Chip makers that thin 200 mm wafers need an automatic wafer tape mounter. It fixes each wafer's ground back, together with a ring frame, to one sheet of dicing tape, so that the wafer can be sawn. Done by hand, thin wafers break and air is trapped under the tape.

Wafers arrive bowed, pattern up, under a film left from grinding, and must leave pattern up. The film is peeled off elsewhere, once ultraviolet light has loosened it.

One operator in a clean room loads wafer carriers, frames and tape, and takes away full cassettes. The room has no vacuum line. An emergency stop must cut power to every axis without dropping a wafer. No ultraviolet light may reach the operator.

We build special machinery by hand, one machine at a time, and will make no moulds or dies for this one. About 30 are needed a year.

| Target or limit | Value |
|---|---|
| Wafers | 200 mm, 0.2 to 0.725 mm thick, no adjustment between them |
| Wafer carrier | open, H-bar end, 25 slots at 6.35 mm |
| Ring frame | bore 250, outside 296, flats 276, 1.2 mm thick |
| Frame cassette | 25 slots at 6.35 mm |
| Tape | 300 mm wide, 6.5 kg rolls on 76.2 mm cores |
| Output | at least 30 wafers an hour |
| Wafer on frame | centre within 1 mm, notch within 1° |
| Tape edge | at least 5 mm outside the bore and 5 mm inside the flats |
| Wafer temperature while taping | up to 70 °C |
| Ultraviolet dose, 365 nm | at least 300 mJ/cm² over the whole wafer |
| Blank frames held | at least 75 |
| Size, doors shut | at most 2,300 wide, 1,850 deep, 2,300 high |
| Mass | at most 950 kg, on its own wheels |
| Supplies | 200 V single phase, 2.5 kW; air at 5 bar, 200 l/min |

---

**1. Tape from above, on a supported wafer**

The thinnest wafer sets the layout. Taping from below, with the wafer held at its edge, would spare turning it over. But 15 N across the middle of a 200 mm span, 200 wide and 0.2 thick, gives 750 Nmm / 1.33 mm³ = 560 MPa, and a laminating roller needs far more than 15 N. So the wafer lies pattern down on a full chuck and the tape comes from above. The price is two inversions: the wafer before taping, the mounted frame after it.

**2. Stations round a moving table**

In one line, the tape unit (870), cassette (288), frame stocker (324), flipper (320) and carrier (233) take 2,035 mm. Robot, aligner and turner need at least 600 more, which breaks the width limit. Instead, wafers are handled on the right, frames on the left and tape at the rear. A table runs 600 mm between loading and taping.

**3. A chuck that finds its own height**

A fixed chuck set for one thickness would leave a step of up to 0.525 mm at another. This chuck's face floats level with the frame's top, so the wafer stands proud by its own thickness and the roller pushes it down to the frame.
- Three springs of 4.8 N/mm, shortened by 8 mm, hold it up with 115 N. At the full 1 mm of sink they give 130 N, below the roller's 150 N.
- The float is 1 mm.
- The chuck is hard-anodised 6061 with a 300 W heating mat. From 20 to 80 °C it grows 23.6e-6 × 112 × 60 = 0.16 mm at its three guides. These are radial slots, so it stays centred.
- PEEK pillars keep the heat from the table.
- The drilled suction plate is of the body's alloy, so that the heated chuck stays flat.

**4. Laying and feeding the tape**

- The roller has a silicone sleeve, 42 in diameter and 310 long. Hung from the wall's actuator alone, its 150 N would act 208 mm out: 31 Nm on a slider 56 wide. A bridge therefore runs on to a second rail behind the table, with the press cylinder over the tape's middle. The yoke rocks on an 8 mm pin, so the roller levels itself on the frame.
- A driven feed roller meters the tape, so the cut waste bears only the span's tension. Each end of its pinch roller has its own arm and spring: 38 N × 42/60 = 27 N.
- Reels overhang a tooling-plate wall, so rolls slide on from the rear doors. A 6.5 kg roll, 190 mm beyond the outer bearing, bends the 20 mm shaft by 12 Nm, about 15 MPa. A knob spreads a rubber ring inside the core.
- The return roller meets the adhesive and is coated with PTFE.

**5. Cutting on the frame**

The cut circle is 263, halfway between the 250 bore and the 276 flats. Three silicone-tyred rollers hold the tape down on the cut line. The disc blade, of hardened D2, sits on a spring that the frame pushes back by 1 of its 3 mm, so blade height needs no fine setting. At 90° a second it cuts at 207 mm/s.

**6. Wafers: one arm, two-faced fork**

- The farthest station is the table, 530 mm from the robot's axis. Two 170.3 mm links, which stop 25° from the radius, and a 235 mm hand reach 2 × 170.3 × cos 25° + 235 = 544. Belts at 2:1 and 1:2 keep the fork radial with one motor.
- The fork is 2 mm thick, to pass between wafers at 6.35 pitch. It is alumina: aluminium of that thickness would sag about five times as far under the wafer. Two glued leaves enclose separate vacuum channels for the upper and lower faces.
- A press pushes the bowed wafer to within 1 mm of the aligner's chuck, so that vacuum can grip it. The aligner then finds edge and notch.
- The turner's hand takes the wafer by its pattern side and inverts it. The fork then takes it from above, so it only ever touches the back. Suction cups would have to seal on a bowed surface. Six air-spinning pads hold across a gap instead: an estimated 6 × 0.25 = 1.5 N on a 0.5 N wafer.
- The fork then lays the wafer on the aligner again, on its film as it will lie on the table. The first aligning centres it for the turner's guides, but these leave up to 1 mm of play: aligned only once, it would have 1 - 1 = 0 mm of its allowance left. Aligned after the turner, it has 1 - 0 = 1 mm left for aligner, fork and table.

**7. Frames: one picker for blank and mounted**

- Four suction pads sit at radius 137.2. Their 10 mm cups clear the trimmed tape by 0.7 mm, so one picker serves both jobs.
- Three fixed pins and a moving one locate each frame on the table.
- The flipper lays the mounted frame tape down on the unloader. This holds it by the free tape between wafer and frame and carries it under the lamp. A pusher then slides it along two rails into the cassette.
- The elevator's screw gives 2π × 0.32 Nm × 0.9 / 5 mm = 362 N. A 6 kg cassette and about 7 kg of bracket need 130 N.

**8. A stop that holds wafers**

The vacuum pump and the 24 V supply branch off before the two safety contactors. Claws and air pads take their air before the dump valve. The stop and the six upper doors cut servo power, motor drivers and the remaining cylinder air. The servo-driven lifts have brakes, and both presses lock when up. The pump sits in a vented box outside the left wall.

**Making, at 30 a year without moulds or dies**

- Frame: 60 × 60 profile in 6063, sawn, drilled, tapped and anodised; M12 screws into the cores, and gussets. A welded frame would need large machining after welding.
- Decks and tape wall: 15 and 18 mm tooling plate, routed and tapped in a jig.
- Brackets, plates and cassette sides: milled 6061, mostly anodised, with inside corners that suit the cutter.
- Rollers, shafts and housings: turned; bearing seats on the axles ground.
- Doors and panels: 1.52 mm DC01, laser-cut, powder-coated and, where they have flanges, folded. Hinge leaves are welded on before coating.
- Fork: channels cut in the green alumina, then fired and ground.
- Bought: actuators, motors, rails, screws, cylinders, bearings, belts, energy chains, sensors, lamp, pump, switchgear, hinges, feet and castors.

**Assembly**

1. Base, feet and castors; electrical plate; pump shelf.
2. Decks. The frame track's stands go on the left deck first, as their screws come from below.
3. Elevator, table, tape wall with reels, laminating roller, cutter and feed roller; then the robot and the carrier's stand.
4. Upper frame, gantry, unloader, flipper, lamp, stocker and picker.
5. Aligner, turner, frame track and wafer press; wiring and hoses.
6. Tape and carriers; floors, lower panels, roof, doors and covers; last the vacuum pump in its box.
7. Level, teach positions, prove the interlocks.

**Check against the brief**

| Target | Verdict |
|---|---|
| Wafer thickness | Met on the chuck for films up to 1 - 0.725 = 0.275 mm; the buyer has to be asked how thick the film is, and a thicker one needs more float; handling of bowed 0.2 mm wafers to be tested |
| Wafer carrier | Met: robot lift 190 for 152.4 of slots |
| Ring frame | Met: pins set for the 276 flats |
| Frame cassette | Met: elevator travel 170 for 152.4 |
| Tape | Met: rollers 310 long; the core ring spreads from 74 to 80 |
| 30 an hour | To be tested; the main taping moves, with 7.5 s to feed fresh tape, add up to about 31 s of the 120 s; the robot's round, with two alignings, has still to be timed |
| Centre 1 mm, notch 1° | To be tested, both; the second aligning takes out the turner's play, which could use up the whole 1 mm |
| Tape edge 5 mm | Met: 6.5 on both sides |
| 70 °C | To be tested; the heater is meant for 80 |
| 300 mJ/cm² | To be tested; 30 mW/cm² estimated × 13 s = 390, less at the rim; if that gets under 300 / 390 = 77% of it, the exposure must be lengthened |
| 75 frames | Met: 125 mm of guides / 1.2 = 104 |
| Size | Met: about 2,090 × 1,675 × 2,062 of the 2,300 × 1,850 × 2,300 allowed, over pump box screws, cable loop, switch handle and signal tower |
| Mass, wheels | 720 kg estimated, to be weighed; 180 kg on each castor on a flat floor, but 720 / 2 = 360 kg on two of them where it is uneven, more if the centre of mass lies off the middle. That would overload 250 kg castors by 44%, so these bear 500 kg. At 500 kg, with the wheel 22 mm off its stem, the foot plate bends by 4,900 N × 64 mm / 2,312 mm³ = 136 MPa even if one sill alone held it, below its 235; the M12 stem, tightened up to its hexagon, is pulled by 4,900 × 6 / 16 = 1,840 N, or 22 MPa |
| Supplies | 2 kW and 150 l/min estimated, to be measured |
| Stop drops no wafer | Holding: met in the circuit, to be proved on the machine. Power cut to every axis: missed for the flipper's two claws, which keep their air to hold the frame. Springs must close them and air only open them, from behind the dump valve. In mid-turn the mounted frame stands on edge and weighs 1.2 N; at a friction of 0.2 each claw must press with at least 1.2 / (2 × 0.2) = 3 N, besides the drag of its cylinder's seals. The springs' size and their place on the arm have to be worked out |
| No ultraviolet outside | To be tested with the doors shut; hood and amber acrylic windows. That an opened door puts out the lamp isn't shown: the door circuit must also cut the lamp's supply |
| No air under the tape | To be tested; the tape rises ahead of the roller, which presses on the wafer's middle with at least 115 - 25 = 90 N, the springs' force less the chuck's weight, and less hard near the rim |
| Clean room | Open: its class must be asked of the buyer, and particles from belts, chains and blade and the exhaust of pump and valves judged by it |

Weak spots:
- The turner's guides leave the aligned wafer 0.5 mm of play each way along the hand and 1 mm across it, the whole centring allowance.
- All six pads spin the air the same way, so the wafer may creep round and lose its notch angle. The second aligning corrects both play and creep, and is to be proved on the first machine. In it the press meets the ground back, which has to be tested for marks.
- The pads use 78 l/min, about half of all the air.
- The picker's cups clear the tape's edge by only 0.7 mm, so its positions must be taught to a few tenths.
- A mains failure, unlike a stop, also stops the vacuum pump, and a wafer hanging under the fork, the picker or the turner's air pads could fall. This stays open: a vacuum tank with a check valve, and valves for these three that keep their position without current, must be added, and the tank sized from the leakage of fork and picker.
- The aligner's and the picker's energy chains bend at radius 18, so they may carry only thin hoses and loose fine-stranded cores.

For the buyer: the model that follows still has the air-held claws, lacks the vacuum tank and the valves that keep their position, and doesn't show that the doors cut the lamp. All this must be put right before it is released for building.

design.py (build123d, millimetres) builds the pieces and their assembly, and ends with product, the parts list, where each made piece names the folder of its shop programs. Its other words: bodies: what moves as one, the first standing still; joins: how the copies of a body hold; joints: a tree, each at 0 in the pose drawn; stops: copies that meet at the end of a range; loops: pins that close a linkage; couples: gears, screws, belts and cables; followers: pushed along until they touch; springs: their two ends; order: each copy with the way it comes from, and how far; show: about six seconds of the product at work; pushed: stays until it is moved on; yearly: how many are made in a year; spec: the ratings, loads, sizes and flows of such a product; drives: what moves each axis; tools: tool points with their payload; harnesses: wires and cables with their ends, holds and runs, cut to length. Part 1 of 10:

FILE: design.py
"""Fully automatic tape mounter for 200 mm wafers."""

from collections import defaultdict
from contextlib import contextmanager
from functools import cache
from math import acos, atan2, ceil, copysign, cos, degrees, hypot, pi, radians, sin, sqrt, tan

from build123d import *


# General
UP, DOWN, RIGHT, LEFT, REAR, FRONT = (0, 0, 1), (0, 0, -1), (1, 0, 0), (-1, 0, 0), (0, 1, 0), (0, -1, 0)
SHEET, HEAVY_SHEET = 1.52, 2.28  # 16 and 13 gauge
THIN, PLATE, THICK = 9, 12, 15  # plates, faced from inch stock
FIT, TIGHT = 0.05, 0.03  # running clearance and press, on the shaft
SEAT, DOWEL_GRIP = 0.02, 0.02  # housings N7 and dowel holes lie so far under size
CORNER, WIDE_CORNER = 3.5, 7  # milled inside corners
PITCH = {3: 0.5, 4: 0.7, 5: 0.8, 6: 1, 8: 1.25, 10: 1.5, 12: 1.75, 20: 2.5}
CLEARANCE = {3: 3.4, 4: 4.5, 5: 5.5, 6: 6.6, 8: 9, 10: 11, 12: 13.5}
CAP_HEAD = {3: 5.5, 4: 7, 5: 8.5, 6: 10, 8: 13, 10: 16, 12: 18}
COUNTERBORE = {3: 6.5, 4: 8, 5: 10, 6: 11, 8: 15, 10: 18, 12: 20}
HEX_KEY = {3: 2.5, 4: 3, 5: 4, 6: 5, 8: 6, 10: 8, 12: 10}
RUN_OUT, REAM_ROOM = 2, 1  # the drill goes so many pitches past a blind thread, and so far past a reamer
SCREW_LENGTHS = {"Cap": {3: (10, 14, 20), 4: (12, 16), 5: (12, 14, 20, 30), 6: (14, 20, 30), 8: (16, 25, 35, 70), 12: (60,)},
                 "Button": {3: (10,), 4: (8,), 5: (8, 12)}}  # those that the works stocks

# Frame
WIDTH = 1800
DEPTH = 1600
BAR, BAR_WALL, BAR_CORE, BAR_BOSS, BAR_WEB = 60, 3, 10.2, 28, 2.5  # the 60 x 60 profiles
BAR_BAND = 16, 9  # width and depth of the rib behind each face, for screws
SMALL_BAR, SMALL_CORE = 30, 6.8
T_SLOT = (4, 0), (4, 2.5), (7, 2.5), (7, 6), (4, 9)  # half width and depth
BASE_BOTTOM, BASE_TOP, ROOF = 120, 800, 1855
END_CAP, CAP_GRIP = 3, 0.09
SIDE_X, INNER_X, FRONT_Y, REAR_Y = WIDTH / 2 - BAR / 2, WIDTH / 2 - BAR, BAR / 2, DEPTH - BAR / 2
SILL_Z, WAIST_Z, HEAD_Z = BASE_BOTTOM + BAR / 2, BASE_TOP - BAR / 2, ROOF - BAR / 2
BAY_HEIGHT, UPPER_HEIGHT = BASE_TOP - BASE_BOTTOM - 2 * BAR, ROOF - BAR - BASE_TOP
POST_X = 350
BEAM_Y = 415, 960, 1430
PIT_BEAM_X = -430
DOOR_POST_X = 329
REAR_POST_X, SIDE_POST_Y = 471, 1090
FLIPPER_COLUMN_Y, GANTRY_Y = 560, 880
GUSSET, GUSSET_WIDTH, GUSSET_WALL, GUSSET_HOLE = 58, 28, 6, 38
FOOT_PLATE, FOOT_PLATE_EDGE, FOOT_STEEL = 150, 22, 12.7
POST_SCREW = (BAR - BAR_BAND[1]) / 2  # from a corner post's middle to the screws in its ribs
FLOOR_DISC = 100, 3.04
FOOT_D, FOOT_STEM, FOOT_HEIGHT, FOOT_THREAD = 58, 20, 150, 55
CASTOR_IN, CASTOR_HEIGHT, CASTOR_STEM, CASTOR_TRAIL = 72, 100, 12, 22
CASTOR_WHEEL = 75, 32
DECK = BASE_TOP + THICK
DECK_SEAMS = -835, -447, 442, 835
DECK_FRONT, DECK_REAR, DECK_TONGUE = 400, 1530, (-60, 235)
DECK_NOTCH = 755, 490  # the turner's lines come up at the robot deck's corner
EYE_BOLT, DECK_EYES = 10, ((-400, 1300), (380, 1300), (60, 200))  # lifting points
CABLE_WAY, BUSHING, TIE_HOLES = 40, (44, 50), (4.5, 12)
TIE_MOUNT, TIE_TUNNEL, EDGE_TIE, DECK_TIES = (14, 10, 6), (5, 2), (5.5, 7), ((265, 640), (280, 720))
CABLE_WAYS = {"Left deck": ((-740, 490), (-560, 1040), (-640, 1290), (-800, 1150)), "Robot deck": ((600, 1060),), "Tape wall": ((-360, 1130), (170, 1570), (200, 1300)),
              "Main deck": ((-330, 895), (360, 895), (-370, 1075), (200, 1120), (170, 1480), (370, 500), (160, 110))}
LINE_Y = 690  # flipper, stocker, table and robot stand on this line
ROBOT_X, ROBOT_COLUMN = 600, 90

# Doors and covers. A door's own x runs to the left as seen from outside, y up, z inward
DOOR_HEIGHT, DOOR_Z, DOOR_DEPTH, DOOR_FACE = 1052, 1332, 22, 24
DOOR_SWING = {"left door": 244, "middle door": 172, "control door": 256, "supply door": 180, "waste door": 180, "wafer door": 256, "power door": 110}  # until each meets the cabinet
NARROW_DOOR, WIDE_DOOR, CONTROL_DOOR, DOOR_GAP = 492, 756, 546, 3
NARROW_DOOR_X, CONTROL_DOOR_X = (NARROW_DOOR - WIDTH) / 2, (WIDTH - CONTROL_DOOR) / 2
WIDE_DOOR_X = (NARROW_DOOR - CONTROL_DOOR) / 2
NARROW_WINDOW, WIDE_WINDOW, GAUGE_WINDOW = (246, 655), (402, 655), (248, 100)
NARROW_WINDOW_AT, WIDE_WINDOW_AT, GAUGE_WINDOW_AT = (-2, 5), (WIDE_DOOR_X, 5), (CONTROL_DOOR_X - 649, 878 - DOOR_Z)
WINDOW_RADIUS, PANE, PANE_LAP = 8, 5, 17
WINDOW_STUDS = 70  # of the small window
PULL, PULL_RECESS, PULL_CUTOUT, PULL_IN = (62, 108, 3), (26, 78, 16), (32, 84), 56
HINGE_D, HINGE_LENGTH, HINGE_IN, HINGE_OUT, HINGE_LEAF = 10, 80, 6, 3, 2
HINGE_SCREW, HINGE_HOLES, HINGE_TAB = 20, (10, 26), 96
HINGE_SCREW_WAYS = {"power door": ((0, 80, 0), (750, 0, 0), (0, -200, 0)), "control door": ((0, 115, 0), (-200, 0, 0))}  # by the open middle bay, and by the open right side
HINGE_SPAN, LOWER_HINGE_SPAN = 860, 368
DOOR_SWITCH, DOOR_ACTUATOR = (44, 66, 16), 10
TIE_RAIL, TIE_RAIL_AT, TIE_RAIL_HOLES = (20, 520), (855, 1335), (12, 70, 8)  # legs and length; x and z; height, pitch and number
SCREEN, SCREEN_GLASS, SCREEN_CUTOUT = (314, 242, 6), (252, 192), (302, 228)
SCREEN_AT = CONTROL_DOOR_X - 610, 1314 - DOOR_Z
BUTTON_X, BUTTON_DEPTH, BUTTON_HOLE = CONTROL_DOOR_X - 804, 48, 22.3  # IEC 60947-5-1 panel hole
BUTTONS = {"Stop guard": 1615, "Key switch": 1375, "Start button": 1314, "Halt button": 1253}
STOP_GUARD, GUARD_WALL, GUARD_SLOT, GUARD_GAP, STOP_HEAD = (80, 62, 34), (7, 3), 32, 3, 40  # across, over its flats, deep; side and floor
STOP_BRACKET = 62, 96, 16  # width, height and foot
PANEL_GAP, PANEL_FLANGE, PANEL_SCREW, PANEL_PULL_Z = 2, 15, 11, 638
PANEL_HEIGHT, PANEL_Z = BAY_HEIGHT - 2 * PANEL_GAP, (BASE_BOTTOM + BASE_TOP) / 2
OUTER_PANEL, MIDDLE_PANEL = (bay - BAR - 2 * PANEL_GAP for bay in (SIDE_X - POST_X, 2 * POST_X))
VENT = 200, 6, 18, 8  # length, width, pitch and number of slots
OUTER_PANEL_X = (SIDE_X + POST_X) / 2
ANGLE, ANGLE_WALL, STRIP_LENGTH, STRIP_SCREWS, STRIP_TIE = (25.4, 38.1), 4.76, 548, 260, (25, 230)
MAIN_SWITCH, MAIN_SWITCH_X, MAIN_SWITCH_Z, POWER_PULL_X = (102, 102, 14), 539, 632, 684
COVER_HEIGHT, COVER_Z = ROOF - BASE_TOP, (ROOF + BASE_TOP) / 2
SEAM_TAB, SEAM_PITCH = 26, 60
TOWER_AT, TOWER_D, TOWER_BODY, TOWER_TIER, TOWER_CORE = (-748, 100), 40, 97, 34, 16
SCREEN_LEAD, LEAD_Y, LEAD_Z, LEAD_BULGE, GROMMET = 6, 85, (860, 620), (58, 82), (16, 10)
PUMP_BOX, PUMP_BOX_Y = (190, 340, 158), 565
PUMP_WAY, PUMP_POST, PUMP_FLOOR = (40, 145), 15.88, 6.35
PUMP_VENT = 110, 6, 12, 7  # length, width, pitch and number of slots in each of four fields

# The maker's screw slide: x along the rails from their motor end, z up from the base's underside
SLIDE_WIDTH, SLIDE_FLOOR, SLIDE_LAND, SLIDE_CHANNEL, SLIDE_DATUM = 130, 12, 18, 70, 2.5
RAIL, RAIL_GAUGE, RAIL_PITCH = 15, 90, 60
BLOCK, BLOCK_HOLES = (75, 34, 28), (34, 26)
SADDLE_LENGTH, SADDLE_HOLES = 100, (80, 104)
BALL_SCREW, JOURNAL, BALL_NUT, NUT_HOLES = 12, 8, (35, 34, 26), (22, 26)
SADDLE_Z = SLIDE_LAND + BLOCK[2]
SCREW_Z, SLIDE_HEIGHT = SADDLE_Z - BALL_NUT[2] / 2, SADDLE_Z + PLATE
MOTOR_UNIT, TAIL_UNIT, UNIT_WIDTH = 70, 16, 62
SLIDE_STROKE = 190
TABLE_TRAVEL, CUTTER_TRAVEL, OVERRUN = 600, 175, 5  # between working positions; from there to the end stop
STROKE = {"Elevator": 170, "Table": TABLE_TRAVEL + 2 * OVERRUN, "Carriage": 725, "Slide": SLIDE_STROKE, "Bridge": 450}
FINE_LEAD, FAST_LEAD = 5, 10
LEAD = {"Elevator": FINE_LEAD, "Table": FAST_LEAD, "Carriage": FAST_LEAD, "Cutter": FINE_LEAD, "Robot": FINE_LEAD}
SERVO_TORQUE, SCREW_EFFICIENCY = 0.32, 0.9
LIFTS = "Elevator", "Cutter", "Robot"  # their motors have a brake
WIDE_GUIDE = (40, (-3, 0)), (70, (-16, -3))  # widths and heights of what runs inside a bought actuator of this size

# Bought units, at catalogue sizes
# Linear units: stroke, width, case height, slider length, slider thickness, end block, motor length
LINEAR = {"Lift actuator": (250, 56, 40, 80, 12, 15, 110), "Roller actuator": (STROKE["Bridge"], 56, 40, 80, 12, 15, 90), "Unloader actuator": (550, 56, 40, 80, 12, 15, 90),
          "Picker actuator": (200, 56, 40, 80, 12, 15, 110), "Aligner actuator": (100, 56, 40, 80, 12, 15, 90), "Pusher cylinder": (475, 40, 28, 80, 12, 20, 0),
          "Small air slide": (15, 30, 14, 30, 6, 10, 0), "Large air slide": (20, 56, 20, 50, 10, 12, 0)}
ACTUATOR_HEIGHT, ACTUATOR_HOLES, SMALL_SLIDE_HEIGHT, LARGE_SLIDE_HEIGHT = 52, (60, 20), 20, 30
ROTARY, ROTARY_TABLE, ROTARY_HEIGHT, ROTARY_MOUNT, ROTARY_HOLES = (110, 66, 45), 58, 53, 84, 42
# Motors: frame, length, pilot, shaft, shaft length, bolt circle
MOTOR = {"Servo": (40, 80, 30, 8, 25, 46), "Brake servo": (40, 115, 30, 8, 25, 46), "Gearmotor": (60, 100, 36, 10, 32, 70), "Powder brake": (60, 60, 36, 10, 32, 70), "Reach motor": (40, 125, 30, 10, 53, 46)}
KEY, KEYWAY, FLAT = 3, 1.4, 1  # DIN 6885
ELBOW, AIR_BORE, GROOVE = (8.5, 17), 2.5, (4, 1.5)  # height and reach of the mouth; width and depth of a vacuum groove
BEARING = {6004: (20, 42, 12), 6801: (12, 21, 5), 258: (25, 41, 8), 6903: (17, 30, 7)}  # 258: crossed rollers, for 46 Nm of tilt
# Energy chains: pitch, width and height of a link, bend radius, links in the fixed and in the moving run. Two links are screwed down; the other fixed ones roll up over half the travel
CHAINS = {"Aligner chain": (12, 27, 14, 18, 25, 13), "Picker chain": (20, 27, 14, 18, 12, 7), "Hose chain": (20, 27, 14, 28, 14, 8),
          "Table chain": (25, 36, 22, 38, 15, 4), "Carriage chain": (25, 36, 22, 55, 10, 11)}
CHAIN_GRAMS = {27: 0.25, 36: 0.35}  # a millimetre, by width
CHAIN_COMB, COMB_PITCH, COMB_TOP = (12, 5, 2), 10, 4  # the teeth for ties at a chain's fixed end
TOW_POST, LONG_TOW_POST, TOW_HOLES, TOW_STUD, TOW_HEIGHT = (7.94, 40), 90, (3, 24, 6), (5, 9, 3.8, 2), 78  # holes: size, pitch, from the tip; stud and its relief
SWITCH_GROOVE, REED_SWITCH = (3, 2), 12  # on the side of an air cylinder

# Wafer and film frame 200
WAFER, WAFER_NOTCH = (200, 0.725), 1
FRAME_BORE, FRAME_OUTSIDE, FRAME_FLATS, FRAME_THICKNESS, FRAME_NOTCHES = 250, 296, 276, 1.2, (-60.4, 63.5)
FRAME_MARKS = 10, 0.1, 10  # of the mould's ejectors: diameter, depth and number
TAPE_THICKNESS, TAPE_WIDTH, CUT_CIRCLE = 0.1, 300, 263

# Frame cassette (frame slots 200) and its elevator
UNLOAD_X, CASSETTE_Y, CASSETTE_Z = -640, 240, 870
CASSETTE = 288, 280, 205
SLOTS, SLOT_PITCH, SLOT_HEIGHT, SLOT_DEPTH, FIRST_SLOT = 25, 6.35, 3.5, 7, 26
CASSETTE_INSIDE, TOP_SLOT = CASSETTE[0] - 2 * PLATE, FIRST_SLOT + (SLOTS - 1) * SLOT_PITCH
CASSETTE_TOP, CASSETTE_RIM, CASSETTE_BAR, CASSETTE_BAR_Y = 106, 7, (20, 10), 112
STOP_BAR, STOP_BAR_Y, STORED_FRAME_Y = 8, 78, -6
BAIL, BAIL_X, BAIL_ROD, BAIL_EYE, BAIL_Z = (58, 91, 4), 30, 2.5, 6, 7
BAIL_POCKET, BAIL_GRIP, BAIL_ARM = (2, 1.5), BAIL[0] - BAIL[2] / 2, (BAIL[1] - BAIL[2]) / 2
BAIL_POCKETS = [*[((BAIL_GRIP, y - 11), (BAIL_GRIP, y + 11)) for y in (-26, 0, 26)], *[((x - 8.5, y), (x + 8.5, y)) for x in (17, 38) for y in (-BAIL_ARM, BAIL_ARM)]]
ELEVATOR_Z, ELEVATOR_POSITION = 440, 100
ELEVATOR_TABLE, ELEVATOR_SHELF, ELEVATOR_RIB, ELEVATOR_RIB_SPACING = (304, 282), (155, 280, 10), (130, 95), 248
LOCATOR_STOPS = 0, 20, PLATE, 98, -16  # two screw heads beside the rear locator
LOCATOR, LOCATOR_STEPS = 8, ((131.5, 34), (103, 52), (93, 62))  # half widths and depths

# Flipper and lamp
FLIPPER_Z, FLIPPER_ARM, FRAME_REST, CLAW_SLIDE = 1000, (90, 50), (13, 90, 14), 110
FLIPPER_HUB_X = -INNER_X - UNLOAD_X
CLAW, CLAW_LIP = (152, 8, 20), 5  # reach of its upright, thickness, width
CLAW_SEAT, CLAW_EDGE = SMALL_SLIDE_HEIGHT + PLATE + FRAME_REST[2], FRAME_FLATS / 2 - 0.5  # the claws meet a frame before their stroke ends
CLAW_VALVE, CLAW_VALVE_AT, VALVE_TIES = (60, 26, 34), (340, 1170), (80, 150)
UNLOADER_Z, UNLOADER_TABLE, UNLOADER_HOME, FINGER_SLOT = 960, (240, 12), 1070, (14, 3)
UNLOADER_SUCTION, UNLOADER_PORT = (111, 160), 25  # radius and arc of the grooves, under the free tape between wafer and frame; angle of their ports
PUSHER_X, PUSHER_HOME, PUSHER_ARM_Y, PUSHER_ARM_Z = -812, 970, 885, 1005
# Two rails take the frame by its flats, lift its tape off the table and lead it into the cassette
TRACK_Z, TRACK_X, TRACK_Y, TRACK_WALL, TRACK_LEAD = UNLOADER_Z + 1.5, (127, FRAME_FLATS / 2 + 0.4, 147), (385, 595), 4, (16, 3)  # inner edge, wall and outer edge; length and rise of the lead-ins
TRACK_STAND, TRACK_STAND_AT, SENSOR_BRIDGE = 44, (132.5, 420), (915, 948, 956, 6)  # the bridge: from, to at its ends and in the middle, thickness
HOOD, HOOD_AT, LAMP = (380, 380, 80), (-645, 1040, 1151), (240, 240, 70)
LAMP_ARM_SPACING, LAMP_HOLES, LAMP_WINDOW, LAMP_FINS = 320, 100, 220, (6, 10, 17, 40)  # the gaps between the fins: width, pitch, number and depth
CONNECTOR, CONNECTOR_WALL = (22, 15), 3
LAMP_LEAD_Y = 910

# Stocker, gantry and picker
STOCKER_X, STOCKER_RING, STOCKER_POST, STOCKER_POST_SPACING = -295, (324, 250), (18, 48, 12, 200), 70
STOCKER_GUIDE, GUIDE_STEP, FRAME_SENSOR_Y = (9.53, 28.58, 130), 5, 132
DRAWER, DRAWER_FRONT, DRAWER_TRAVEL, DRAWER_SLIDE, DRAWER_GAUGE = (320, 430), 415, 300, (430, 36, 13), 220
GANTRY_POSTS, GANTRY_Z = (-420, 290), 1420
CARRIAGE_END = 80  # the picker's middle at the right end of its travel
PICKER_Z, PICKER_SLIDER_Z, PICKER_POSITION, PICKER_PADS, PAD_REACH = 1110, 1435, 20, 194, 40
CARRIAGE_TOW = 167  # over the beam's middle
PICKER_COVER, PICKER_COVER_Z, PICKER_COVER_HOLES = (100, 88, 260), 1275, (26, 11, 0, 32, -106)
HOSE_GUARD, GUARD_HOLES = ((90, 142), (-28, 7)), ((124, -1.5), (124, -19), (86, -1.5), (86, -19), (83, -82))  # in one with the cover

# Mounting table
TABLE_X, TABLE_Z, TABLE, TABLE_PLATE = 70, 955, 340, (280, 260)
TABLE_PILLARS, CHUCK_PILLARS, TABLE_TIES = (250, 90), 224, ((80, 110), (80, 50))
CHUCK, CHUCK_FLANGE, CHUCK_Z, SUCTION_PLATE = 208, (240, 5), 930, (196, 6)  # wafer chuck 200
CHUCK_HEIGHT, TABLE_FLOOR = TABLE_Z + FRAME_THICKNESS - CHUCK_Z, DECK + SLIDE_HEIGHT + PLATE
# The chuck floats level with the frame's top; the roller pushes it down by the wafer's thickness, against about 115 N
CHUCK_FLOAT, CHUCK_PILLAR, COIL_SPRING = 1, (19, 12, 8.9), (16, 1.6, 25, 33, 4)  # foot, stem and guide; outside, wire, fitted and free length, coils
CHUCK_GUIDE = 10.5, 9  # three radial slots keep it centred, and let it grow by 0.16 at 80 C
CHUCK_EARTH, SUCTION_HOLE, PIN_RECESS = (80, 72), 0.8, CHUCK_FLOAT + 0.5
LIFT_PIN, LIFT_PIN_CIRCLE, LIFT_STROKE, LIFT_CYLINDER = 4, 60, 10, (36, 22)
PIN_SPIDER, PIN_STUD = 6, (3, 6, 2.2, 1.5)  # thread and length; neck and width of its relief
CHUCK_GROOVES, PIN_BOSS, FRAME_SUCTION = (88, 66, 44), 10, (131, 120)
LOCATOR_PIN, LOCATOR_PIN_SPACING, LOCATOR_OFFSET, LOCATOR_ARM, MOVING_PIN = 6, 80, 26, 6, 42
LOCATOR_SPARE = 1  # the moving pin meets the frame so far before its stroke ends

# Tape unit; places on the wall are (x, z)
WALL_Y, WALL, WALL_X, WALL_TOP, WALL_OPENING = 1030, 18, (-400, 470), 1620, (370, 972)
TAPE_Y, WALL_TIE = LINE_Y + TABLE_TRAVEL, (200, 1365)
BUTTRESS, BUTTRESS_X = (100, 300), (-230, 400)
ROLLER_LENGTH, ROLLER_D, ROLLER_CORE, SLEEVE_D, CROWN, AXLE_ROOT, CAP = 310, 38, 36, 42, 2, 24, 4
ROLLER_BORE, ROLLER_Y = 25.4, TAPE_Y - ROLLER_LENGTH / 2
ROLLER_HOME, ROLLER_RAIL_Z = 255, 1080
TAPE_Z = TABLE_Z + FRAME_THICKNESS
PRESS_SLIDER_Z, PRESS_TRAVEL = 1065, 19  # the roller meets the frame before its cylinder's stroke ends
YOKE, YOKE_LENGTH = (25, 25, 18), 2 * PLATE + ROLLER_LENGTH + 2 + CAP  # width, underside of its beam over the axle, beam
END_SCREW, END_SCREW_HEAD, END_SCREW_SLOT = (10, 12), (20, 4.6), (2.5, 2.2)  # its head keeps the bearing on a free axle
AXLE_STUD, PILLAR_STUD, TOMMY_HOLE = (10, 17.5, 7.7, 3), (8, 14, 6.2, 2), (6, 25)  # thread, length, neck and relief; the hole that tightens them: size, and height over the foot
AXLE_FIT, AXLE_FLOAT = 0.01, 0.5  # g6 in the bearings; end play between shoulder and cap
YOKE_PIVOT, YOKE_PIN, YOKE_ROOM = (PLATE + 2 + ROLLER_LENGTH / 2, YOKE[1] + YOKE[2] / 2), (8, 45), 0.3  # the room over the yoke lets it rock
LAMINATOR = 240, TAPE_Z + TAPE_THICKNESS + SLEEVE_D / 2 + PRESS_TRAVEL
# The press cylinder hangs over the tape's middle on a bridge, from the actuator on the wall to a leg on a rail behind the table
BRIDGE_X, BRIDGE_RAIL_Y = LAMINATOR[0] + YOKE[0] / 2 + FIT + PLATE + LARGE_SLIDE_HEIGHT + PLATE / 2, 1522
BRIDGE_Z, BRIDGE_LEG, BRIDGE_FOOT, PRESS_HOLES = (1054, 1104), 40, (60, 36), (28, 24)
TAPE_GAP, TAPE_RISE, ROLLER_COLLAR = 2.5, 18, 2  # the tape clears the frame by the gap at the stripper, and rises ahead of the laminating roller
COLLAR_WIDTH = (ROLLER_LENGTH - TAPE_WIDTH) / 2 - 1
SPAN_Z, STRIPPER_RAIL_Z = TAPE_Z + TAPE_GAP + TAPE_THICKNESS + ROLLER_D / 2, 1010
STRIPPER, CROWNED_ROLLER, FEED_ROLLER, GUIDE_ROLLER = (340, SPAN_Z), (430, 1200), (-259, 1325), (-300, SPAN_Z + TAPE_RISE)
RETURN_ROLLER = STRIPPER[0], 1022  # it rides over the stripper's roller, and keeps the waste wrapped round that
# The feed roller draws and meters tape and liner together, so that the cut waste bears only the span's tension. Its motor comes out under the gantry beam
NIP_SQUEEZE, PINCH_ARM, PINCH_JOURNAL = 0.15, (60, 30, 20), 12  # the arm's length, width and thickness
PINCH_CRANK, AXLE_COLLAR = (14, 35), (21, 2)  # where the arm steps out round the roller's end; the shoulder for a bearing's inner ring
PINCH_ROLLER = FEED_ROLLER[0] + (ROLLER_D + SLEEVE_D) / 2 + TAPE_THICKNESS - NIP_SQUEEZE, FEED_ROLLER[1]
PINCH_DEPTH, PINCH_GAP, SPRING_BLOCK, BLOCK_RELIEF = PINCH_ARM[2] + AXLE_COLLAR[1], 4, (34, 24), 9
PINCH_LEAN = 10  # the arms lean away, so that the tape clears their pivot when its roll is nearly empty
PINCH_SPRING_AT, SPRING_POCKET = (42, PINCH_ARM[2] / 2 - PINCH_DEPTH), (COIL_SPRING[0] + 0.5, (COIL_SPRING[2] - PINCH_GAP) / 2)  # 38 N, and 27 N at each end of the nip
IONISING_BAR, IONISING_BARS, BAR_SCREWS, LEAD_WAY = (44, 20, 410), (((-200, 1250), LEFT), ((265, 1225), DOWN)), 30, 16  # where the liner and the waste are peeled
TAPE_SENSOR, SENSOR_ARM = (-255, 1130), (14, 150)
SUPPLY_REEL, LINER_REEL, WASTE_REEL = (-150, 1510), (-340, 1260), (350, 1330)  # a waste roll of 180 passes the door post
SUPPLY_ROLL, LINER_ROLL, WASTE_ROLL, CORE = 180, 96, 120, 76.2
HOUSING, HOUSING_FLANGE, HOUSING_HOLES, REEL_LENGTH = (52, 76), (80, 8), 66, 421
HOUSING_SPIGOT = 50, 3  # its seat is bored in line with the motor's
MOTOR_SEAT, MOTOR_SEATS = MOTOR["Gearmotor"][2] + FIT, [(*spot, WALL) for spot in (SUPPLY_REEL, LINER_REEL, WASTE_REEL, FEED_ROLLER)]
HOUSING_BEARINGS, MANDREL_HUB, MANDREL_SCREW, REEL_SOCKET, REEL_KEYWAY = (16, 64), 50, 92, 25, 22
SHAFT_COLLAR, REEL_FOOT, MANDREL_EDGE = 26, -8, TAPE_Y - TAPE_WIDTH / 2 - WALL_Y
# A knob pushes the nose toward the mandrel, and their cones spread a rubber ring into the middle of the roll's core: 74 across when slack, up to 80
MANDREL, CORE_RING, CORE_RING_Z = CORE - 0.4, (77, 6), TAPE_Y - WALL_Y  # the ring's outside as it grips, and its cord
CONE_GAP, CONE, NOSE_TRAVEL = 4, 4.5, 3  # between the cones' small ends; their length at 45 degrees; what is left until the knob meets the shaft
NOSE_END, KNOB, KNOB_STUD = REEL_LENGTH - 1 + NOSE_TRAVEL, (63, 26, 20, 40), (8, 20)  # the knob: star, hub, hub's height and whole height

# Cutter
CUTTER_SLIDE_Z, CUTTER_SHELF_Z, CUTTER_WIDTH, CUTTER_BELT, CUTTER_WAY = 1445, 1237, 84, 92, 30
CUTTER_POSITION = SLIDE_STROKE - CUTTER_TRAVEL - OVERRUN
BIG_PULLEY, SMALL_PULLEY, BELT = 60.3, 29.9, (1.2, 9)  # outside diameters of 64 and 32 teeth
STAR_Z, STAR_ARM, CUTTER_FLAT, SUPPORT_ROLLER, WHEEL_AXLE = -47, 24, 27.5, (20, 8), 6
BLADE, BLADE_BEVEL, BLADE_TOE = (28, 0.3, 14), 3, 3  # diameter, half thickness and hub; it toes in by 3 degrees
SPINDLE_FLOAT = 0.1  # end play between the shaft's collar and its cap
BLADE_TRAVEL, BLADE_LEAD = 3, 1  # on its spring; the frame pushes it back so far
CUTTER_DROP = CUTTER_SHELF_Z + STAR_Z - CUTTER_TRAVEL - TAPE_Z
HOLDER, HOLDER_GUIDES, BLADE_SPRING, GUIDE_BUSH = (16, 44), 30, (8, 0.8, 15, 20, 6), 8
HOLDER_HEAD, BLADE_PLANE = 20, (HOLDER[0] + SUPPORT_ROLLER[1]) / 2  # the head reaches over the blade, so that guides and spring lie in its plane
IDLER, LINK_IDLER, CUTTER_IDLER = (20, 3, 16), (80, 18.4), (22.7, -52)  # on a belt's back: diameter, from and to; places

# Robot
ROBOT_SLIDE_X, ROBOT_SLIDE_Z, ROBOT_POSITION, ROBOT_FOLD = 720, 400, 34, 105
TURN_DRIVE, COLUMN_BORE, COLUMN_LENGTH, COLUMN_HOLES = (66, 80, 8), 63.5, 280, 78
LINK, LINK_WIDTH, LINK_WALL, LINK_LID, LINK_GAP = 170.3, 86, 9, 5, 2
ROBOT_SWING = 25 - ROBOT_FOLD, 5
COLUMN_WAYS = (16, 180, 30), (12, 180, 60), (12, 285, 271), (5, 285, 256)  # diameter, angle and height; ties go round the bridge of each pair
ROBOT_TIE, LINK_TIES, LID_TIES = 120, ((110, 10), (140, -10)), ((20, 0), (70, -15))
SHOULDER_BORE, SHOULDER_COLLAR, SHOULDER_HOLES, LINK_WAY = 11, (29.5, 20), 18, 36
BEARING_FLANGE, FLANGE_HOLES, RING_PROUD = (60, 4), 50, 0.1  # the outer ring stands proud of its seat, so that the flange clamps it
PULLEY_CUP, PULLEY_PILOT = (42, 6), 2  # the shoulder pulley's recess and its floor; the seat that centres it, 0.5 clear of the spigot's end
LID_HUB, LOCKING_BUSH = (38, 12.5), (23, 14.5, 16.5)  # the bush: outside, length and the circle of its screws
POST_FOOT, POST_PIN, PULLEY_FLANGE = (14.5, 1.5), (2.5, 6, 5), (5, 1)  # the foot's seat; the pin's size, length and radius; the flange's excess and thickness
UPPER_LINK, FORE_LINK = (31, 10), (25, 7)  # height and floor
PULLEY_HUB, PULLEY_HOLES, PULLEY_FLAT, SHOULDER_TOP = 40, 31, 12, SHOULDER_COLLAR[1] + BEARING[258][2] + PULLEY_PILOT - 0.5
HAND_REACH, FORK, FORK_ROOT = 235, (130, 80, 2), (30, 50)  # the fork: outside, inside, thickness
FORK_TIP, FORK_LEAF, FORK_CHANNEL, FORK_CLAMP, FORK_GASKET = 50, 0.6, (3, 0.6), (30, 6), (1, 0.85)  # the gasket: free and squeezed
FORK_RUNS = (47, 0, 53), (58, 8, 37)  # channels to the upper and the lower face: radius, offset in the stem, port
FORK_POCKET, MAPPING_SENSOR = (10, 0.15), (30, 12, 14)  # a suction pocket round each hole
CARRIER_Y, CARRIER_Z, CARRIER, CARRIER_STAND = 1190, 916, (233, (-112, 107), 203), (260, 230)  # wafer slots 200
H_BAR, H_RUNNERS, H_END = 12.7, (136, 156, -70), (8, 12)  # the carrier's H-bar end, after SEMI E1: crossbar; inside, outside and front of its runners; their height, and that of the end wall
H_SEAT, H_PLAY, H_LEAD = (60, 6), 0.3, 1.5  # the stand's two lands, between the runners and beside the crossbar
CARRIER_FIRST, CARRIER_BOTTOMS, CARRIER_TIPS, STAND_PILLAR = 25.4, 202, 184, 25
CARRIER_SENSORS, SENSOR_FACE = {"CARRIER": (73, -55), "WAFER_OUT": (0, -107)}, PLATE - 1  # they look up at the carrier's runner, and past the wafers' edges
BARREL_SENSOR, SENSOR_NUT = (8, 25), (13, 4)

# Wafer turner
RING_HAND_AT, RING_HAND, RING_MOUTH, RING_EARS, RING_NECK = (490, 190, 890), (180, 128, 5), 53, (224, 108), (50, 213)
RING_PADS, RING_GUIDE = [(x, side * y) for x, y in ((-78, 40), (4, 77), (78, 40)) for side in (-1, 1)], (104.5, 8, 2)  # the guides' studs: radius, size and height; wafer pocket 200
GUIDE_STUDS = 17, 21, 25, 29  # their angles; each row is one piece
HAND_BLOCK, HAND_CAP, HAND_SENSOR, WRIST_D = (135, 226, 62, 12), (178, 212), 84, 56
HAND_CHANNEL, HAND_SEAL, HAND_PORT = (81, 6, 1.6), (14, 0.3), sum(HAND_CAP) / 2  # radius, width and depth; width and thickness
PORT_BORE, PORT_RING, PORT_RING_SEAT = 4, (5, 1.5), 1.2  # the way through the block, and the O-ring at its top
HAND_AMPLIFIER, AMPLIFIER_LEDGE, FIBRE_GROOVE = (166, 47), 10, (160, 18, 3.5, 2.5)  # the groove: where it turns, radius, width and depth; the radius suits the fibres
HAND_BORE = (HAND_BLOCK[2] + AMPLIFIER_LEDGE) / 2 + 1
FLOAT_PAD, FLOAT_CUP = (21, 2.5), (12, 1.8)
NOZZLE, NOZZLE_FEED = (0.7, 5.3, 1.2, 7), (1.5, 5.7)  # bore, offset, height and depth; bore and place of the feed hole on it
TURNER_X = INNER_X + 2

# Aligner
ALIGNER_X, ALIGNER_Y, ALIGNER_CHUCK, ALIGNER_MOTOR = 270, 230, (60, 18), (42, 48)
ALIGNER_PLATE, ALIGNER_PORT, ALIGNER_NIPPLE = ((-60, 155), (-80, 170)), 11, 32
ALIGNER_SHAFT, ALIGNER_HUB, ALIGNER_SOCKET, ALIGNER_GROOVE, ALIGNER_TIE = (8, 4), 25, 12, 0.5, (110, 115)
FIBRE_AMPLIFIER, FIBRE_SOCKET = (76, 32, 10), 8
FIBRE_HEAD, FIBRE_HEADS = (13, 7, 2), ((38, 50), (25, 85))  # their places
CAGE_X, CAGE_FRONT, CAGE_REAR, CAGE_TOP = -30, 130, 460, 1225
PRESS_DISC, PRESS_Z = (190, 6), 966
IONISER, IONISER_AT = (140, 170, 60), (160, 470, 885)
CHAIN_AT, CHAIN_BED, APRON_GAP, APRON_WAY = (502, 96), 13, (597, 90), 760
APRON_TAB, APRON_TABS = 30, (140, 360)  # a screw at each far corner
CHAIN_RUNS = [CHAINS["Aligner chain"][0] * links for links in CHAINS["Aligner chain"][4:]]  # fixed and moving
GAUGES, GAUGE_Z, GAUGE_BRACKET = (590, 628, 728), 858, (552, 754, 14, 100)

# Electrics and air, on a plate behind the lower front panels; places are (x, z)
POWER_PLATE, POWER_SHEET = ((-380, 830), (135, 785)), 4.76
DIN_RAIL, DIN_RAIL_X, DIN_RAIL_Z = (840, 35, 7.5), 390, (445, 260)  # EN 60715
DUCT, DUCT_PITCH, DUCT_Z, PIT_DUCT, PIT_DUCT_X = (1150, 30, 60), 25, (535, 355), (360, 40, 100), -580
RAIL_SCREWS, DUCT_SCREWS = (4, 220), (3, 450)  # number and pitch
POWER_WAYS, EARTH_AT, FRAME_EARTH_Y, RING_TERMINAL = ((250, 690), (720, 650)), (775, 630), 200, 0.8
FAN, FAN_CUTOUT, FAN_AT, FLOOR_SCREWS = (148, 62), 125, (-110, 240), 1060
FLOOR_SIDE_SCREWS, FLOOR_BEAM_SCREWS = {"Front floor": (300, 700), "Rear floor": (1230,)}, (-450, 150, 740)  # y on the side sills; x on the front floor beam
GLAND, GLAND_AT, BULKHEAD_AT = 20, (760, 300), (-450, 300)
BOARD, BOARD_Z, BOARD_LEDGE, BOARD_RIBS = (220, 107.5, 1.6), 14, 5, (4, 56)  # for a 108 mm rail carrier
MANIFOLD, VALVE, VALVE_PITCH, VALVE_COUNT, INPUT_BLOCK = (260, 80, 25), (10, 70, 35), 12, 18, 20
AMPLIFIER, AMPLIFIER_PITCH, AMPLIFIER_AT = (85, 168, 195), 100, (-310, 645)
BREAKER, BREAKER_COVER = (75, 130, 68), 18
# On the rails: width, height, depth
RAIL_UNIT = {"Branch breakers": (108, 82, 70), "Line filter": (60, 100, 75), "Contactor": (45, 78, 86), "Power supply": (60, 124, 117), "Safety relay": (23, 100, 115),
             "Heater relay": (23, 100, 100), "Circuit protector": (36, 90, 98), "Motor driver": (45, 100, 80), "Controller": (240, 100, 90), "Terminal row": (150, 50, 45), "Earth bar": (36, 50, 56), "Board carrier": (226, 116, 20)}
RAIL_ROWS = (("Terminal row", "Power supply", "Circuit protector", "Safety relay", *2 * ["Heater relay"], *2 * ["Contactor"], "Branch breakers", "Line filter", "Terminal row", "Earth bar"),
             ("Board carrier", "Controller", *5 * ["Motor driver"]))
RAIL_GAPS = (24, 5), (20, 10)  # before the first unit, and between units
DUMP_VALVE, DUMP_VALVE_AT = (42, 60, 55), (-175, 255)


# ---------------------------------------------------------------- Features that many pieces share

ADD, CUT = Mode.ADD, Mode.SUBTRACT
STANDING = (Align.CENTER, Align.CENTER, Align.MIN)
PIECES, PLACES, HOLES = {}, defaultdict(list), defaultdict(list)


def title(function):
    return function.__name__.removeprefix("make_").replace("_", " ").capitalize()


def made(material="aluminium 6061-T6", finish="anodised aluminium", **more):
    """Enters a made piece in the parts list."""
    def enter(function):
        PIECES[title(function)] = {"folder": function.__name__.removeprefix("make_"), "material": material, "finish": finish, **more}
        return cache(function)
    return enter


def bought(name, finish=None, grams=None, **more):
    """Enters a bought piece in the parts list."""
    def enter(function):
        PIECES[title(function)] = {k: v for k, v in {"bought": name, "finish": finish, "grams": grams, **more}.items() if v is not None}
        return cache(function)
    return enter


def thread(d, pitch, start, end, male=False):
    """A thread on a piece's z axis."""
    return {"male": male, "d": d, "pitch": pitch, "from": [0, 0, start], "to": [0, 0, end]}


def span(size):
    return size if isinstance(size, tuple) else (-size / 2, size / 2)


def grid(dx, dy, z=0, x=0, y=0):
    """The corners of a rectangle about (x, y): two points if one side is 0."""
    return [(x + u, y + v, z) for u in sorted({-dx / 2, dx / 2}) for v in sorted({-dy / 2, dy / 2})]


def row_of(count, pitch, z=0):
    return [((k - (count - 1) / 2) * pitch, 0, z) for k in range(count)]


def polar(radius, angle, z=0):
    return radius * cos(radians(angle)), radius * sin(radians(angle)), z


def circle(diameter, count, z=0, start=45):
    return [polar(diameter / 2, start + k * 360 / count, z) for k in range(count)]


def outline(points, plane=Plane.XY, radius=0, inside=0):
    """A sketch through the points, its corners rounded; inside: another radius for the hollow corners."""
    corners = [Vector(p) for p in points]
    turns = [(b - a).cross(c - b).Z for a, b, c in zip(corners[-1:] + corners, corners, corners[1:] + corners)]
    sense = sum(a.cross(b).Z for a, b in zip(corners, corners[1:] + corners))
    with BuildSketch(plane) as sketch:
        with BuildLine():
            Polyline(*points, close=True)
        make_face()
        for corner, turn in zip(corners, turns):
            if size := inside if inside and turn * sense < 0 else radius:
                fillet(sketch.vertices().sort_by_distance(corner)[0], size)
    return sketch.sketch


def prism(points, length, plane=Plane.XY, radius=0, mode=ADD, inside=0):
    extrude(outline(points, plane, radius, inside), length, dir=plane.z_dir, mode=mode)


def pad(x, y, z, radius=0, mode=ADD):
    """An extruded rectangle. x and y: a size about the middle, or (from, to); z: a height, or (from, to)."""
    (x0, x1), (y0, y1), (z0, z1) = span(x), span(y), z if isinstance(z, tuple) else (0, z)
    prism([(x0, y0), (x1, y0), (x1, y1), (x0, y1)], z1 - z0, Plane.XY.offset(z0), radius, mode)


def pocket(x, y, z, radius=0):
    pad(x, y, z, radius, CUT)


def boss(diameter, length, points=((0, 0, 0),), way=UP, mode=ADD):
    with Locations(*[Plane(point, z_dir=way) for point in points]):
        Cylinder(diameter / 2, length, align=STANDING, mode=mode)


def drill(diameter, depth, points=((0, 0, 0),), way=UP):
    boss(diameter, depth, points, way, CUT)


def turned(*steps, bore=0, start=0):
    """Revolves steps of (diameter, up to z) about z."""
    points, z = [(bore / 2, start)], start
    for diameter, end in steps:
        points += [(diameter / 2, z), (diameter / 2, end)]
        z = end
    revolve(outline([*points, (bore / 2, z)], Plane.XZ), Axis.Z)


def stud_foot(stud, diameter, z=0):
    """A threaded stud under a round post whose foot lies at z, and the cross hole for a tommy bar."""
    size, length, neck, relief = stud
    turned((size, z - relief), (neck, z), start=z - length)
    drill(TOMMY_HOLE[0], diameter, [tommy_hole(diameter, z)], REAR)


def tommy_hole(diameter, z=0):
    return 0, -diameter / 2, z + TOMMY_HOLE[1]


def stud_thread(stud, z=0):
    size, length, _, relief = stud
    return [thread(size, PITCH[size], z - relief, z - length, True)]


def hexagon(flats, z0, z1, mode=ADD):
    prism([p[:2] for p in circle(flats / cos(radians(30)), 6, start=0)], z1 - z0, Plane.XY.offset(z0), mode=mode)


def folded(points, width, plane, thickness=SHEET):
    """Sheet folded square along the points, which run anticlockwise round its outside; inner radius one thickness."""
    path = [Vector(p) for p in points]
    inward = [(b - a).normalized().rotate(Axis.Z, 90) * thickness for a, b in zip(path, path[1:])]
    inner = [p + a + b for p, a, b in zip(path, [Vector(), *inward], [*inward, Vector()])]
    with BuildSketch(plane) as section:
        with BuildLine():
            FilletPolyline(*path, radius=2 * thickness)
            FilletPolyline(*inner, radius=thickness)
            Line(path[0], inner[0])
            Line(path[-1], inner[-1])
        make_face()
    extrude(section.sketch, width / 2, both=True)


def channel(width, depth):
    return [(-width / 2, depth), (-width / 2, 0), (width / 2, 0), (width / 2, depth)]


def tray(length, width, depth, thickness=SHEET):
    """A sheet on z = 0 with four flanges folded up and relieved corners."""
    relief = 4 * thickness + 1
    folded(channel(length, depth), width - relief, Plane.XZ, thickness)
    folded(channel(width, depth), length - relief, Plane.YZ, thickness)


def core_hole(d):
    return {8: 6.8, 12: 10.2}.get(d, round(d - PITCH[d], 1))


def reamer_hole(d):
    return round(d - (0.1 if d < 8 else 0.2 if d < 13 else 0.5), 1)


def screw_holes(builder, piece, hollow=False):
    """The clearance holes, counterbores and tapped holes of the piece's screwed joints. A tapped hole goes through the wall of a hollow profile, and where it would leave only a skin."""
    series, blank = defaultdict(list), builder.part
    for kind, diameter, depth, point, way in HOLES[piece]:
        if kind == "tapped" and not (hollow and abs(way[2]) < 0.9):
            drilled = depth + RUN_OUT * PITCH[diameter]
            beside = Plane(point, z_dir=way).from_local_coords((0.45 * diameter, 0, drilled + 0.3 * diameter + 0.8))
            if blank.is_inside(beside):
                series[core_hole(diameter), drilled, way].append(point)
            else:
                depth = drilled + 0.3 * diameter + 0.8
        elif kind == "reamed":
            series[reamer_hole(diameter), depth + REAM_ROOM, way].append(point)
        series[diameter, depth, way].append(point)
    for (diameter, depth, way), points in series.items():
        drill(diameter, depth, points, way)


def cable_ways(piece, thickness):
    drill(CABLE_WAY, thickness, [(x, y, 0) for x, y in CABLE_WAYS[piece]])


def suction_arcs(radius, arc, top):
    """Two vacuum grooves, to the front and the rear."""
    with BuildSketch(Plane.XY.offset(top)) as grooves:
        for middle in (90, 270):
            SlotArc(Edge.make_circle(radius, start_angle=middle - arc / 2, end_angle=middle + arc / 2), GROOVE[0])
    extrude(grooves.sketch, GROOVE[1], dir=DOWN, mode=CUT)


def flat(diameter, z, mode=CUT):
    """The flat on a shaft, or the land that meets it in a bore."""
    pad((diameter / 2 - FLAT, diameter / 2 + 0.1), 0.7 * diameter, z, mode=mode)


# ---------------------------------------------------------------- Standard parts


@cache
def make_cap_screw(d, length):
    with BuildPart() as p:
        turned((d, 0), (CAP_HEAD[d], d), start=-length)
        hexagon(HEX_KEY[d], d / 2, d, CUT)
    return p.part


@cache
def make_button_screw(d, length):
    with BuildPart() as p:
        revolve(outline([(0, -length), (d / 2, -length), (d / 2, 0), (0.95 * d, 0), (0.95 * d, 0.1 * d), (0.75 * d, 0.38 * d), (0.4 * d, 0.55 * d), (0, 0.55 * d)], Plane.XZ), Axis.Z)
        hexagon(0.6 * d, 0.2 * d, d, CUT)
    return p.part


@cache
def make_set_screw(d, length):
    with BuildPart() as p:
        boss(d, length, way=DOWN)
        hexagon(d / 2, -d / 2, 0, CUT)
    return p.part


@bought("weld stud ISO 13918 PT M4 x 10", "steel", 1, material="mild steel S235", threads=[thread(4, 0.7, 1, 10, True)])
def make_stud():
    with BuildPart() as p:
        turned((5.5, 1), (4, 10))
    return p.part


@bought("ISO4032 M4")
def make_nut():
    with BuildPart() as p:
        hexagon(7, 0, 3.2)
        drill(4, 3.2)
    return p.part


def toothed_head():
    boss(8.5, 0.8)
    with PolarLocations(4.25, 10):
        Box(1.6, 1, 1.6, mode=CUT)
    hexagon(7, 0.8, 4)


@bought("earthing nut M4 with captive toothed lock washer", "zinc steel", 1, threads=[thread(4, 0.7, 0, 4)])
def make_earth_nut():
    with BuildPart() as p:
        toothed_head()
        drill(4, 4)
    return p.part


@bought("earthing screw M4 x 8 with captive toothed lock washer", "zinc steel", 2, threads=[thread(4, 0.7, 0, -8, True)])
def make_earth_screw():
    with BuildPart() as p:
        toothed_head()
        boss(4, 8, way=DOWN)
    return p.part


@bought("screw-in cable tie saddle M4", "black plastic", 2, material="PA6", threads=[thread(4, 0.7, 0, -6, True)])
def make_tie_mount():
    with BuildPart() as p:
        length, _, height = TIE_MOUNT
        pad(*TIE_MOUNT, 2)
        chamfer(p.edges().group_by(Axis.Z)[-1], 0.8)
        pocket(length, TIE_TUNNEL[0], ((height - TIE_TUNNEL[1]) / 2, (height + TIE_TUNNEL[1]) / 2))
        boss(4, 6, way=DOWN)
    return p.part


# ---------------------------------------------------------------- Frame

PROFILE = "aluminium 6063-T6", "#b0b6c4 anodised aluminium"
SLOTTED = "aluminium 6063-T6", "anodised aluminium"
TOOLING = "aluminium tooling plate", "aluminium"
STAINLESS = "stainless steel 304", "stainless steel"
CREAM = "steel DC01", "#d6d2b8 paint"
BLACK = "aluminium 6061-T6", "#18181c anodised aluminium"
HARD_ANODISED = "aluminium 6061-T6", "#4a4c50 hard anodised aluminium"
ACETAL = "acetal (POM)", "white plastic"


@cache
def smooth_section():
    """Closed faces with a rib behind each, and a core on four webs."""
    inside = BAR - 2 * BAR_WALL
    with BuildSketch() as section:
        RectangleRounded(BAR, BAR, 2)
        Rectangle(inside, inside, mode=CUT)
        with PolarLocations((BAR - BAR_BAND[1]) / 2, 4):
            Rectangle(BAR_BAND[1], BAR_BAND[0])
        for angle in (45, -45):
            Rectangle(inside * sqrt(2), BAR_WEB, rotation=angle)
        Circle(BAR_BOSS / 2)
        fillet([corner for corner in section.vertices() if max(abs(corner.X), abs(corner.Y)) < BAR / 2 - 1 and min(abs(corner.X), abs(corner.Y)) > 1], 1)
        Circle(BAR_CORE / 2, mode=CUT)
    return section.sketch


@cache
def slotted_section(width, height):
    """T-slots of 8 on a grid of 30."""
    slot = [(-depth, half) for half, depth in T_SLOT] + [(-depth, -half) for half, depth in reversed(T_SLOT)]
    with BuildSketch() as section:
        RectangleRounded(width, height, 2)
        for angle, across, along in ((0, width, height), (90, height, width), (180, width, height), (270, height, width)):
            with Locations(*[Rot(0, 0, angle) * Pos(*point) for point in grid(0, along - SMALL_BAR, x=across / 2)]):
                Polygon(*slot, align=None, mode=CUT)
        with Locations(*grid(width - SMALL_BAR, height - SMALL_BAR)):
            Circle(SMALL_CORE / 2, mode=CUT)
        if width == height == BAR:
            Circle(BAR_CORE / 2, mode=CUT)
            with GridLocations(24.5, 24.5, 2, 2):
                RectangleRounded(13, 13, 3, mode=CUT)
    return section.sketch

def member(piece, length, section=None):
    """A sawn length of profile along z, drilled for its joints."""
    with BuildPart() as p:
        extrude(section or smooth_section(), length)
        screw_holes(p, piece, hollow=not section)
    return p.part


def plate(piece, x, y, thickness, radius=0):
    """A rectangular plate with its screw holes."""
    with BuildPart() as p:
        pad(x, y, thickness, radius)
        screw_holes(p, piece)
    return p.part


@made(*PROFILE)
def make_front_sill():
    return member("Front sill", 2 * INNER_X)


@made(*PROFILE)
def make_left_sill():
    return member("Left sill", DEPTH - 2 * BAR)


@made(*PROFILE)
def make_right_sill():
    return member("Right sill", DEPTH - 2 * BAR)


@made(*PROFILE)
def make_front_floor_beam():
    return member("Front floor beam", 2 * INNER_X)


@made(*PROFILE)
def make_rear_floor_beam():
    return member("Rear floor beam", 2 * INNER_X)


@made(*PROFILE, threads=[thread(FOOT_STEM, 2.5, 0, FOOT_THREAD)])
def make_left_corner_post():
    return member("Left corner post", BAY_HEIGHT + BAR)


@made(*PROFILE, threads=[thread(FOOT_STEM, 2.5, 0, FOOT_THREAD)])
def make_right_corner_post():
    return member("Right corner post", BAY_HEIGHT + BAR)


@made(*PROFILE, threads=[thread(FOOT_STEM, 2.5, 0, FOOT_THREAD)])
def make_rear_corner_post():
    return member("Rear corner post", BAY_HEIGHT + BAR)


@made(*PROFILE)
def make_panel_post():
    return member("Panel post", BAY_HEIGHT)


@made(*PROFILE)
def make_cover_post():
    return member("Cover post", BAY_HEIGHT)


@made(*PROFILE)
def make_front_rail():
    return member("Front rail", WIDTH - 2 * END_CAP)


@made(*PROFILE)
def make_rear_rail():
    return member("Rear rail", WIDTH - 2 * END_CAP)


@made(*PROFILE)
def make_left_rail():
    return member("Left rail", DEPTH - 2 * BAR)


@made(*PROFILE)
def make_right_rail():
    return member("Right rail", DEPTH - 2 * BAR)


@made(*SLOTTED)
def make_front_deck_beam():
    return member("Front deck beam", 2 * INNER_X, slotted_section(BAR, BAR))


@made(*SLOTTED)
def make_rear_deck_beam():
    return member("Rear deck beam", 2 * INNER_X, slotted_section(BAR, BAR))


@made(*SLOTTED)
def make_pit_beam():
    return member("Pit beam", BEAM_Y[0] - 1.5 * BAR, slotted_section(BAR, BAR))


@made(*PROFILE)
def make_upper_post():
    return member("Upper post", UPPER_HEIGHT)


@made(*PROFILE)
def make_left_door_post():
    return member("Left door post", UPPER_HEIGHT)


@made(*PROFILE)
def make_control_door_post():
    return member("Control door post", UPPER_HEIGHT)


@made(*PROFILE)
def make_middle_door_post():
    return member("Middle door post", UPPER_HEIGHT)


@made(*PROFILE)
def make_supply_door_post():
    return member("Supply door post", UPPER_HEIGHT)


@made(*PROFILE)
def make_waste_door_post():
    return member("Waste door post", UPPER_HEIGHT)


@made(*PROFILE)
def make_side_post():
    return member("Side post", UPPER_HEIGHT)


@made(*SLOTTED)
def make_flipper_column():
    return member("Flipper column", UPPER_HEIGHT, slotted_section(BAR, BAR))


@made(*SLOTTED)
def make_turner_column():
    return member("Turner column", UPPER_HEIGHT, slotted_section(BAR, BAR))


@made(*SLOTTED)
def make_gantry_column():
    return member("Gantry column", UPPER_HEIGHT, slotted_section(BAR, BAR))


@made(*PROFILE)
def make_front_head_rail():
    return member("Front head rail", WIDTH)


@made(*PROFILE)
def make_rear_head_rail():
    return member("Rear head rail", WIDTH)


@made(*PROFILE)
def make_left_head_rail():
    return member("Left head rail", DEPTH - 2 * BAR)


@made(*PROFILE)
def make_right_head_rail():
    return member("Right head rail", DEPTH - 2 * BAR)


@bought("end cap for profile 60 x 60", "black plastic", 12, material="PA6")
def make_end_cap():
    with BuildPart() as p:
        pad(BAR, BAR, END_CAP, 2)
        boss(BAR_CORE + CAP_GRIP, 10, way=DOWN)
    return p.part


@bought("die-cast gusset 58 x 58 x 28", "aluminium", 70)
def make_gusset():
    with BuildPart() as p:
        prism([(0, 0), (GUSSET, 0), (GUSSET, GUSSET_WALL), (GUSSET_WALL, GUSSET), (0, GUSSET)], GUSSET_WIDTH, Plane.XZ.offset(-GUSSET_WIDTH / 2))
        pocket((GUSSET_WALL, GUSSET), GUSSET_WIDTH - 6, (GUSSET_WALL, GUSSET))
        screw_holes(p, "Gusset")
    return p.part


@made("mild steel S235", "#b4b9c4 paint")
def make_foot_plate():
    return plate("Foot plate", *2 * [(-FOOT_PLATE_EDGE, FOOT_PLATE - FOOT_PLATE_EDGE)], FOOT_STEEL, 3)


@made(*STAINLESS)
def make_floor_disc():
    with BuildPart() as p:
        boss(*FLOOR_DISC)
    return p.part


@bought("levelling foot M20 x 150, base 58", "blackened steel", 600, threads=[thread(FOOT_STEM, 2.5, 32, FOOT_HEIGHT, True)])
def make_levelling_foot():
    with BuildPart() as p:
        revolve(outline([(0, 0), (FOOT_D / 2, 0), (FOOT_D / 2, 10), (FOOT_STEM, 17), (0, 17)], Plane.XZ), Axis.Z)
        hexagon(30, 17, 30)
        boss(FOOT_STEM, FOOT_HEIGHT)
    return p.part


@bought("ISO4035 M20")
def make_foot_nut():
    with BuildPart() as p:
        hexagon(30, 0, 10)
        drill(FOOT_STEM, 10)
    return p.part
